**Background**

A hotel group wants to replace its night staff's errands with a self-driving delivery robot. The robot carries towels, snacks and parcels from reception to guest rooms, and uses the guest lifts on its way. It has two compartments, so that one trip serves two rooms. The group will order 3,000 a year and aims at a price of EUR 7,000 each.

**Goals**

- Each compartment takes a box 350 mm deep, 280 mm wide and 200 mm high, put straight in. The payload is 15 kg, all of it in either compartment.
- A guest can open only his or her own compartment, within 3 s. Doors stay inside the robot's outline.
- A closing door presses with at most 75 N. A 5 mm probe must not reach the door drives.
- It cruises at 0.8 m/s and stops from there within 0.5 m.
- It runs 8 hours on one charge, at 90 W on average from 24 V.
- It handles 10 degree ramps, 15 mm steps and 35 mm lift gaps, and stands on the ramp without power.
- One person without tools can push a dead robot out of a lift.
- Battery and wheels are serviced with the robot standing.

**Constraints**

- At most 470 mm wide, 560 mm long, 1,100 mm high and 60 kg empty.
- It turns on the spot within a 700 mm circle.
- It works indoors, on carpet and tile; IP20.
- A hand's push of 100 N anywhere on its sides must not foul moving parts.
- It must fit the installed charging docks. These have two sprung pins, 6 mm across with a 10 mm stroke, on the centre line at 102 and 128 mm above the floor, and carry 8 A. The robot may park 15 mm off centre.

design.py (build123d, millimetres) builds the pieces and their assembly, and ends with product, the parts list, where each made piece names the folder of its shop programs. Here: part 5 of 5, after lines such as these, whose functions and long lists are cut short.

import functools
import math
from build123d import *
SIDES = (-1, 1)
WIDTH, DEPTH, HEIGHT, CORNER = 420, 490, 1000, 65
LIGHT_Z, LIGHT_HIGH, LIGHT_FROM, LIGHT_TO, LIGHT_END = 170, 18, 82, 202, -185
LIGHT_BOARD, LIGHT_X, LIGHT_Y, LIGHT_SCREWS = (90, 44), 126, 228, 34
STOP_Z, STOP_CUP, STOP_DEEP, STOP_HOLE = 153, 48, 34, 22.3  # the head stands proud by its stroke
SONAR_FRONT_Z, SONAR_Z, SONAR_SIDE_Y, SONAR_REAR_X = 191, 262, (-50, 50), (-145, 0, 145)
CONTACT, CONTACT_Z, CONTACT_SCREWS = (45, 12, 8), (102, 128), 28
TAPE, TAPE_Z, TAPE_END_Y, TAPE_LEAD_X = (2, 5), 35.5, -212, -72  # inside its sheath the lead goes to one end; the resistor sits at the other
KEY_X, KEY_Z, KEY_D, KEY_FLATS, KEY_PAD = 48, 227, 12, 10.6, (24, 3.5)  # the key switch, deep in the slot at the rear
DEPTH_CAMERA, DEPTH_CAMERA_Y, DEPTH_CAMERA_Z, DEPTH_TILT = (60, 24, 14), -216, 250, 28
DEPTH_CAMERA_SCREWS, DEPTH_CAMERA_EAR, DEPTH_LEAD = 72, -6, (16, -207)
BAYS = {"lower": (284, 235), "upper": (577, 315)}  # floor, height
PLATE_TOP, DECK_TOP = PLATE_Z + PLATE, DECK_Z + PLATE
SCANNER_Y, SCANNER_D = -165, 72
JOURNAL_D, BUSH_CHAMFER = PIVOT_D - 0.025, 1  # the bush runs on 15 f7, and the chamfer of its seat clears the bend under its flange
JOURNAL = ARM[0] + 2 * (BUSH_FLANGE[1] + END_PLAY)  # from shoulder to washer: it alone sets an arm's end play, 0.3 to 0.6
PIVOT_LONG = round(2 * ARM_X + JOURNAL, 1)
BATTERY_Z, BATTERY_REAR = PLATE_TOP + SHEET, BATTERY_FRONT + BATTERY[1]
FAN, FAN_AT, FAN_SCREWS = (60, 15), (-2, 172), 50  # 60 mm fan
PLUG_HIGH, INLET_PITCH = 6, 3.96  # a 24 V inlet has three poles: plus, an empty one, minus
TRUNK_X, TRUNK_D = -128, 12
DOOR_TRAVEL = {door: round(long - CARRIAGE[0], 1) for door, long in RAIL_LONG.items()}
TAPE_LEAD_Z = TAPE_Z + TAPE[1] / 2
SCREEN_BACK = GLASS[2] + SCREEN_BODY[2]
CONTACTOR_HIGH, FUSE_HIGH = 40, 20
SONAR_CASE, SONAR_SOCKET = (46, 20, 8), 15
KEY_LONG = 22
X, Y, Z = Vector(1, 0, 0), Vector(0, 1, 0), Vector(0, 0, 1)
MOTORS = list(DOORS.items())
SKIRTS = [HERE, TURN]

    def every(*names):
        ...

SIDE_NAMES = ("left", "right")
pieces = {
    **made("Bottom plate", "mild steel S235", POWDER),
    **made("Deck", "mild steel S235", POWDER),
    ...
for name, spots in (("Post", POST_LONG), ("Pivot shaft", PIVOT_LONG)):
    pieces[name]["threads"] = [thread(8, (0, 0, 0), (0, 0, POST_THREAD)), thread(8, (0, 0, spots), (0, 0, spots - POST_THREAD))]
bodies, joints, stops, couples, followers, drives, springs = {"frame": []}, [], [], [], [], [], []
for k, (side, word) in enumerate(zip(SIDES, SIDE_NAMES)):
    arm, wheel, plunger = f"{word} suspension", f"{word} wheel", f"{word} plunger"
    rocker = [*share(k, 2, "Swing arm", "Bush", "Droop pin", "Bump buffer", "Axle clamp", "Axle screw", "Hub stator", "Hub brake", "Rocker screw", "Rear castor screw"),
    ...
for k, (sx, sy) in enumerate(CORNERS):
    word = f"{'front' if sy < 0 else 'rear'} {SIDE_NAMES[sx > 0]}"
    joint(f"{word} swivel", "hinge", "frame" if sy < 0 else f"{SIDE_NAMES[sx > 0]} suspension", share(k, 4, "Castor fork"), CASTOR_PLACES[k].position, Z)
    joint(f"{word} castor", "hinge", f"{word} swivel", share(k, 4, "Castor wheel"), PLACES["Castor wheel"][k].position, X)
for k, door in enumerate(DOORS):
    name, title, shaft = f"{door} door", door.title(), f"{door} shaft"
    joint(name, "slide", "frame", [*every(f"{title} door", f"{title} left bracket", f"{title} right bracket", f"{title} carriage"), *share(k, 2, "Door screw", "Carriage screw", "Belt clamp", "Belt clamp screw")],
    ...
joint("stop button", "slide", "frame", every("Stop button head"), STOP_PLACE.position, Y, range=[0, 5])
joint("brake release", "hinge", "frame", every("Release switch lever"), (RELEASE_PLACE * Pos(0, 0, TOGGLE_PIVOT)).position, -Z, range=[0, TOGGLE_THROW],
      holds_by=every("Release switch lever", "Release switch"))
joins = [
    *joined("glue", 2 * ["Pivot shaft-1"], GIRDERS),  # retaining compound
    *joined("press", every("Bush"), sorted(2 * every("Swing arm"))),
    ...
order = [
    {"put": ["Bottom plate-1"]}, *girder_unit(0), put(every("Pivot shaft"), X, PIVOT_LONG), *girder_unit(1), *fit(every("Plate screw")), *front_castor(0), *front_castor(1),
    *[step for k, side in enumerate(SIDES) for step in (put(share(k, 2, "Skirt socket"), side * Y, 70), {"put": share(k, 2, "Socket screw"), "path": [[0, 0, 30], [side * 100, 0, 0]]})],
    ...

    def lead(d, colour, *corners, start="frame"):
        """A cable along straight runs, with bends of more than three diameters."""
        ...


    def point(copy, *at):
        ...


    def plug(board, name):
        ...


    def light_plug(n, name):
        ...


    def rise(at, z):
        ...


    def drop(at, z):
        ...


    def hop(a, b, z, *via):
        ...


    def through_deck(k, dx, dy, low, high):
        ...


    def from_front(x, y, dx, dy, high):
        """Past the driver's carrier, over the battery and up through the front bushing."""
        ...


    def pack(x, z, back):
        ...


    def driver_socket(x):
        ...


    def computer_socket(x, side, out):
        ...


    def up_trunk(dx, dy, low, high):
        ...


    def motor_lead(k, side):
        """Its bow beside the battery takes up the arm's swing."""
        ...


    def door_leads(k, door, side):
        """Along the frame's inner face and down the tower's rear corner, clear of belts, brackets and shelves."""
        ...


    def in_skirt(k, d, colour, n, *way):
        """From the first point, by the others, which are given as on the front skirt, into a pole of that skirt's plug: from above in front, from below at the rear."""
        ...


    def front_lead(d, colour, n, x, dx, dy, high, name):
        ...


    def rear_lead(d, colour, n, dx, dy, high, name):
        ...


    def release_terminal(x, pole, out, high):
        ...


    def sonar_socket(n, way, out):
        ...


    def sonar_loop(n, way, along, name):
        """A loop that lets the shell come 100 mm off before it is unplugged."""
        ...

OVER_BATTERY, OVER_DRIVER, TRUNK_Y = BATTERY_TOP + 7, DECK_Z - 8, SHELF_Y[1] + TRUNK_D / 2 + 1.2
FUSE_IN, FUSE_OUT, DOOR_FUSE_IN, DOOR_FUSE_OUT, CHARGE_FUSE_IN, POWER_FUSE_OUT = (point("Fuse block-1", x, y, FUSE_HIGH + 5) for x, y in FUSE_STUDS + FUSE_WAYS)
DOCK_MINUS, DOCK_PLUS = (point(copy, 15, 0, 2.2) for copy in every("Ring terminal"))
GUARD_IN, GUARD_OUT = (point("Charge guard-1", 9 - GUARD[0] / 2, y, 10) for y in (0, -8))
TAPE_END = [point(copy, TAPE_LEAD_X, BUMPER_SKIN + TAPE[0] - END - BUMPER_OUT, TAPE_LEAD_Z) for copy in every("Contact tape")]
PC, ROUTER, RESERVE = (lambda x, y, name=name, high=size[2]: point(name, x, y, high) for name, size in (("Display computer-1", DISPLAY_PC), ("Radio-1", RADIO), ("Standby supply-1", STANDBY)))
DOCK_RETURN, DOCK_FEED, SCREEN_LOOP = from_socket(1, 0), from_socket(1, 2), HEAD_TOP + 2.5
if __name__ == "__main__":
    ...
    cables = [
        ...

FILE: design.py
        lead(2.5, "red", *hop(DOOR_FUSE_OUT, plug("door", "supply") - INLET_PITCH * X, 275)),
        lead(2.5, "black", *hop(plug("power", "door"), plug("door", "supply") + INLET_PITCH * X, 240)),
        lead(3, "grey", *pack(47, 77, 30), *through_deck(1, -1, -7, 160, 256), *drop(plug("motion", "battery"), 256)),
        lead(2.5, "grey", point("Key switch-1", 0, 0, -KEY_LONG), *through_deck(1, -8, 0, 124, KEY_Z)[::-1], *pack(42, 70, 16)[::-1]),
        lead(3.5, "red", DOCK_PLUS, DOCK_PLUS - 14 * X, GUARD_IN + 16 * X, GUARD_IN),
        in_skirt(1, 3.5, "black", 0, DOCK_MINUS, (-45, -230, CONTACT_Z[0]), (-80, -219, 118)),
        in_skirt(1, 3.5, "red", 2, GUARD_OUT, (60, -218, CONTACT_Z[1] + 8), (-10, -218, CONTACT_Z[1] + 8), (-50, -214, 107), (-90, -219, 107)),
        lead(3.5, "black", *DOCK_RETURN, (70, *tuple(DOCK_RETURN[-1])[1:]), (37, 165, BATTERY_Z + 63), *pack(37, 63, 30)[::-1]),
        lead(3.5, "red", *DOCK_FEED, *through_deck(1, 3.5, 8, DOCK_FEED[-1].Z, 272), (95, 176, 272), *drop(CHARGE_FUSE_IN, 272)),
        *[motor_lead(k, side) for k, side in enumerate(SIDES)],
        lead(3, "blue", *rise(driver_socket(-26), OVER_BATTERY - 8), (-60, -120.5, OVER_BATTERY - 8), (-57, -100, OVER_DRIVER), *from_front(-57, 0, 2, -2, 261)[1:], *drop(plug("motion", "driver"), 261)),
        lead(4, "black", *rise(point("Laser scanner-1", 0, 0, -10), 176), (-36, SCANNER_Y, 176), *from_front(-62, -140, -6, 6, DECK_TOP + 19.5), *computer_socket(-10, -1, 12)[::-1]),
        lead(3.5, "black", *rise(Vector(*DEPTH_LEAD, DEPTH_CAMERA_Z), 271), (10, 12, 271), *computer_socket(10, -1, 15)[::-1]),
        lead(2.5, "orange", *hop(plug("power", "standby"), RESERVE(-20, 0), 246)),
        lead(2.5, "orange", *release_terminal(-1, -1, 9, 260), *drop(RESERVE(20, 0), 260)),
        lead(3, "orange", *rise(RESERVE(8, 0), 257), *from_front(57, -112, 2, 8, 257)[::-1], *drop(driver_socket(0), OVER_DRIVER)),
        in_skirt(0, 4, "yellow", 0, point("Stop button contacts-1", -13, 5, -39), (-50, -172, STOP_Z + 5), (-50, -212, 138)),
        in_skirt(0, 3, "grey", 1, *sonar_socket(1, -1, 0)[:1], (-SONAR_SOCKET, -213, SONAR_FRONT_Z), (-42, -213, SONAR_FRONT_Z), (-42, -224, 143)),
        *[in_skirt(k, 2.5, "grey", n, TAPE_END[k], (TAPE_LEAD_X, -224, TAPE_LEAD_Z), (TAPE_LEAD_X, -224, z)) for k, (n, z) in enumerate(((2, 132), (1, 112.5)))],
        *[in_skirt(k, 3, "white", 3, light_plug(2 * k + 1, "in"), (-LIGHT_X - 9, y, LIGHT_Z - 7), *way)
          for k, (y, way) in enumerate(((-199, [(-LIGHT_X - 9, -199, 138)]), (-209, [(-162, -209, LIGHT_Z - 7), (-162, -219, 118)])))],
        *[lead(3, "white", a, *[(SKIRTS[k] * Pos(at)).position for at in ((9 - LIGHT_X, -210, LIGHT_Z - 15), (-60, -210, LIGHT_Z - 15), (-32, -210, 118), (32, -210, 118), (60, -210, LIGHT_Z - 7), (LIGHT_X - 9, -210, LIGHT_Z - 7))], b)
          for k in range(2) for a, b in [(light_plug(2 * k + 1, "out"), light_plug(2 * k + 2, "in"))]],
        front_lead(4, "yellow", 0, -67, 3, -9, 240, "stop"),
        front_lead(3, "grey", 1, -71, -4, -7, 244, "front sonar"),
        front_lead(2.5, "grey", 2, -77, -9, -2, 236, "front bumper"),
        front_lead(3, "white", 3, -74, 8, 2, 252, "front lights"),
        rear_lead(2.5, "grey", 1, -1, 9, 252, "rear bumper"),
        rear_lead(3, "white", 3, 9, 5, 260, "rear lights"),
        lead(2.5, "grey", *release_terminal(0, 1, 14, 262), *drop(plug("motion", "coil"), 262)),
        lead(2.5, "grey", *release_terminal(1, 1, 9, 266), (60, 188, 266), *drop(point("Contactor-1", -12, 14, CONTACTOR_HIGH), 266)),
        lead(2.5, "black", *hop(point("Fan-1", 0, 1 - FAN[0] / 2, FAN[1]), plug("motion", "fan"), 254)),
        lead(3.5, "black", *hop(plug("power", "motion"), plug("motion", "supply"), 264)),
        lead(3, "black", *rise(plug("power", "computer"), 245), (-30, 128, 245), *computer_socket(-30, 1, 21)[::-1]),
        lead(3, "blue", *computer_socket(30, -1, 20), (30, 7, 256), *drop(plug("motion", "computer"), 256)),
        lead(3.5, "blue", *hop(plug("motion", "door"), plug("door", "bus"), 266)),
        *[cable for k, (door, side) in enumerate(MOTORS) for cable in door_leads(k, door, side)],
        *[lead(3, "grey", *sonar_socket(*a, 10), *sonar_socket(*b, 10)[::-1]) for a, b in (((2, -1), (3, 1)), ((4, 1), (5, -1)), ((6, 1), (7, -1)), ((7, 1), (8, -1)))],
        sonar_loop(3, -1, -Y, "left"), sonar_loop(5, 1, -Y, "right"), sonar_loop(8, 1, -X, "rear"),
        lead(4, "black", *rise(plug("power", "head"), 238), *up_trunk(-2.6, -2.2, 262, 954), *drop(PC(-40, 25), 954)),
        lead(3, "black", *rise(plug("power", "radio"), 242), *up_trunk(-3, 2.6, 258, 950), (TRUNK_X - 3, 180, 950), *drop(ROUTER(-10, 22), 950)),
        lead(5, "blue", *computer_socket(-10, 1, 24), (-60, 186, 250), *up_trunk(2.8, -1.8, 250, 957), (TRUNK_X + 2.8, 172, 957), *drop(ROUTER(-25, 15), 957)),
        lead(3, "white", *rise(plug("motion", "lamp"), 274), (-100, 190, 274), *up_trunk(1.5, 3.6, 274, 961), (TRUNK_X - 12, 60, 945), *drop(light_plug(5, "in"), 935)),
        lead(4, "blue", *hop(ROUTER(-35, -10), PC(40, -10), 953)),
        lead(4, "black", *rise(PC(16, -25), 953), (-10, 75, 953), (45, 45, SCREEN_LOOP), (45, -30, SCREEN_LOOP), (10, -30, SCREEN_LOOP), (10, 20, SCREEN_LOOP), (-25, 55, 945),
             *drop(point("Touch screen-1", -59, 40, -SCREEN_BACK), 953)),
        lead(2.5, "black", *rise(PC(-8, -30), 947), (-83, 60, 947), (-60, 10, 922), *drop(point("Code camera-1", 0, 0, -22), 922)),
        lead(2.5, "black", *rise(PC(0, -30), 947), (-75, 60, 947), (-50, 10, 930), *drop(point("Microphone array-1", -15, 0, -5), 930)),
        lead(3, "black", *rise(PC(-14, -30), 951), (-89, 60, 951), (16, -165, 951), *drop(point("Head camera-1", 16, 9, 0), 948)),
        *[lead(2, "red", *rise(PC(x, 32), 946), at - 14 * Y + 9 * Z, at) for x, copy in zip((24, 48), every("Speaker")) for at in [point(copy, 0, 0, 18)]],
        *[lead(1.2, "black", *hop(ROUTER(x, -25), point(copy, 0, 15, -0.6), 945)) for x, copy in zip((-20, 20, 0), every("Antenna"))],
    ]

    product = {
        "name": "Two-bay hotel delivery robot",
        "yearly": 3000,
        "pieces": pieces,
        "bodies": bodies,
        "joins": joins,
        "joints": joints,
        "stops": stops,
        "couples": couples,
        "followers": followers,
        "springs": springs,
        "rolls": {"along": [0, -1, 0], "wheels": [[f"{word} wheel", f"Tyre-{k + 1}"] for k, word in enumerate(SIDE_NAMES)]
                  + [[name, copy] for name, moving in bodies.items() for copy in moving if copy.startswith("Castor wheel")]},
        "drives": drives,
        "tools": [{"on": "Upper liner-1", "at": [0, 0, BAYS["upper"][0]], "payload_kg": 15}],
        "carries": [{"on": ["Lower liner-1", "Upper liner-1"], "newtons": 150}],
        "cables": cables,
        "tolerances": {"Pivot shaft": {"features": [{"at": [JOURNAL_D / 2, 0, z], "size": "js7", "ra": 0.4} for z in (JOURNAL / 2, PIVOT_LONG - JOURNAL / 2)]}},  # the band of 15 f7
        "order": order,
        "show": [
            {"move": {"upper door": DOOR_TRAVEL["upper"]}, "seconds": 1.2},
            {"move": {"roll": 600}, "light": True, "seconds": 1.6},
            {"move": {"lower door": DOOR_TRAVEL["lower"]}, "seconds": 1.1},
            {"move": {"lower door": 0}, "seconds": 1.1},
            {"move": {"upper door": 0}, "seconds": 1.2},
        ],
        "spec": {
            "size": [DEPTH, WIDTH, HEIGHT], "grams": 59000, "volts": 24, "watts": 93, "run_hours": 8,  # the size is over the skin, without the bumpers
            "ip": 20,
        },
    }
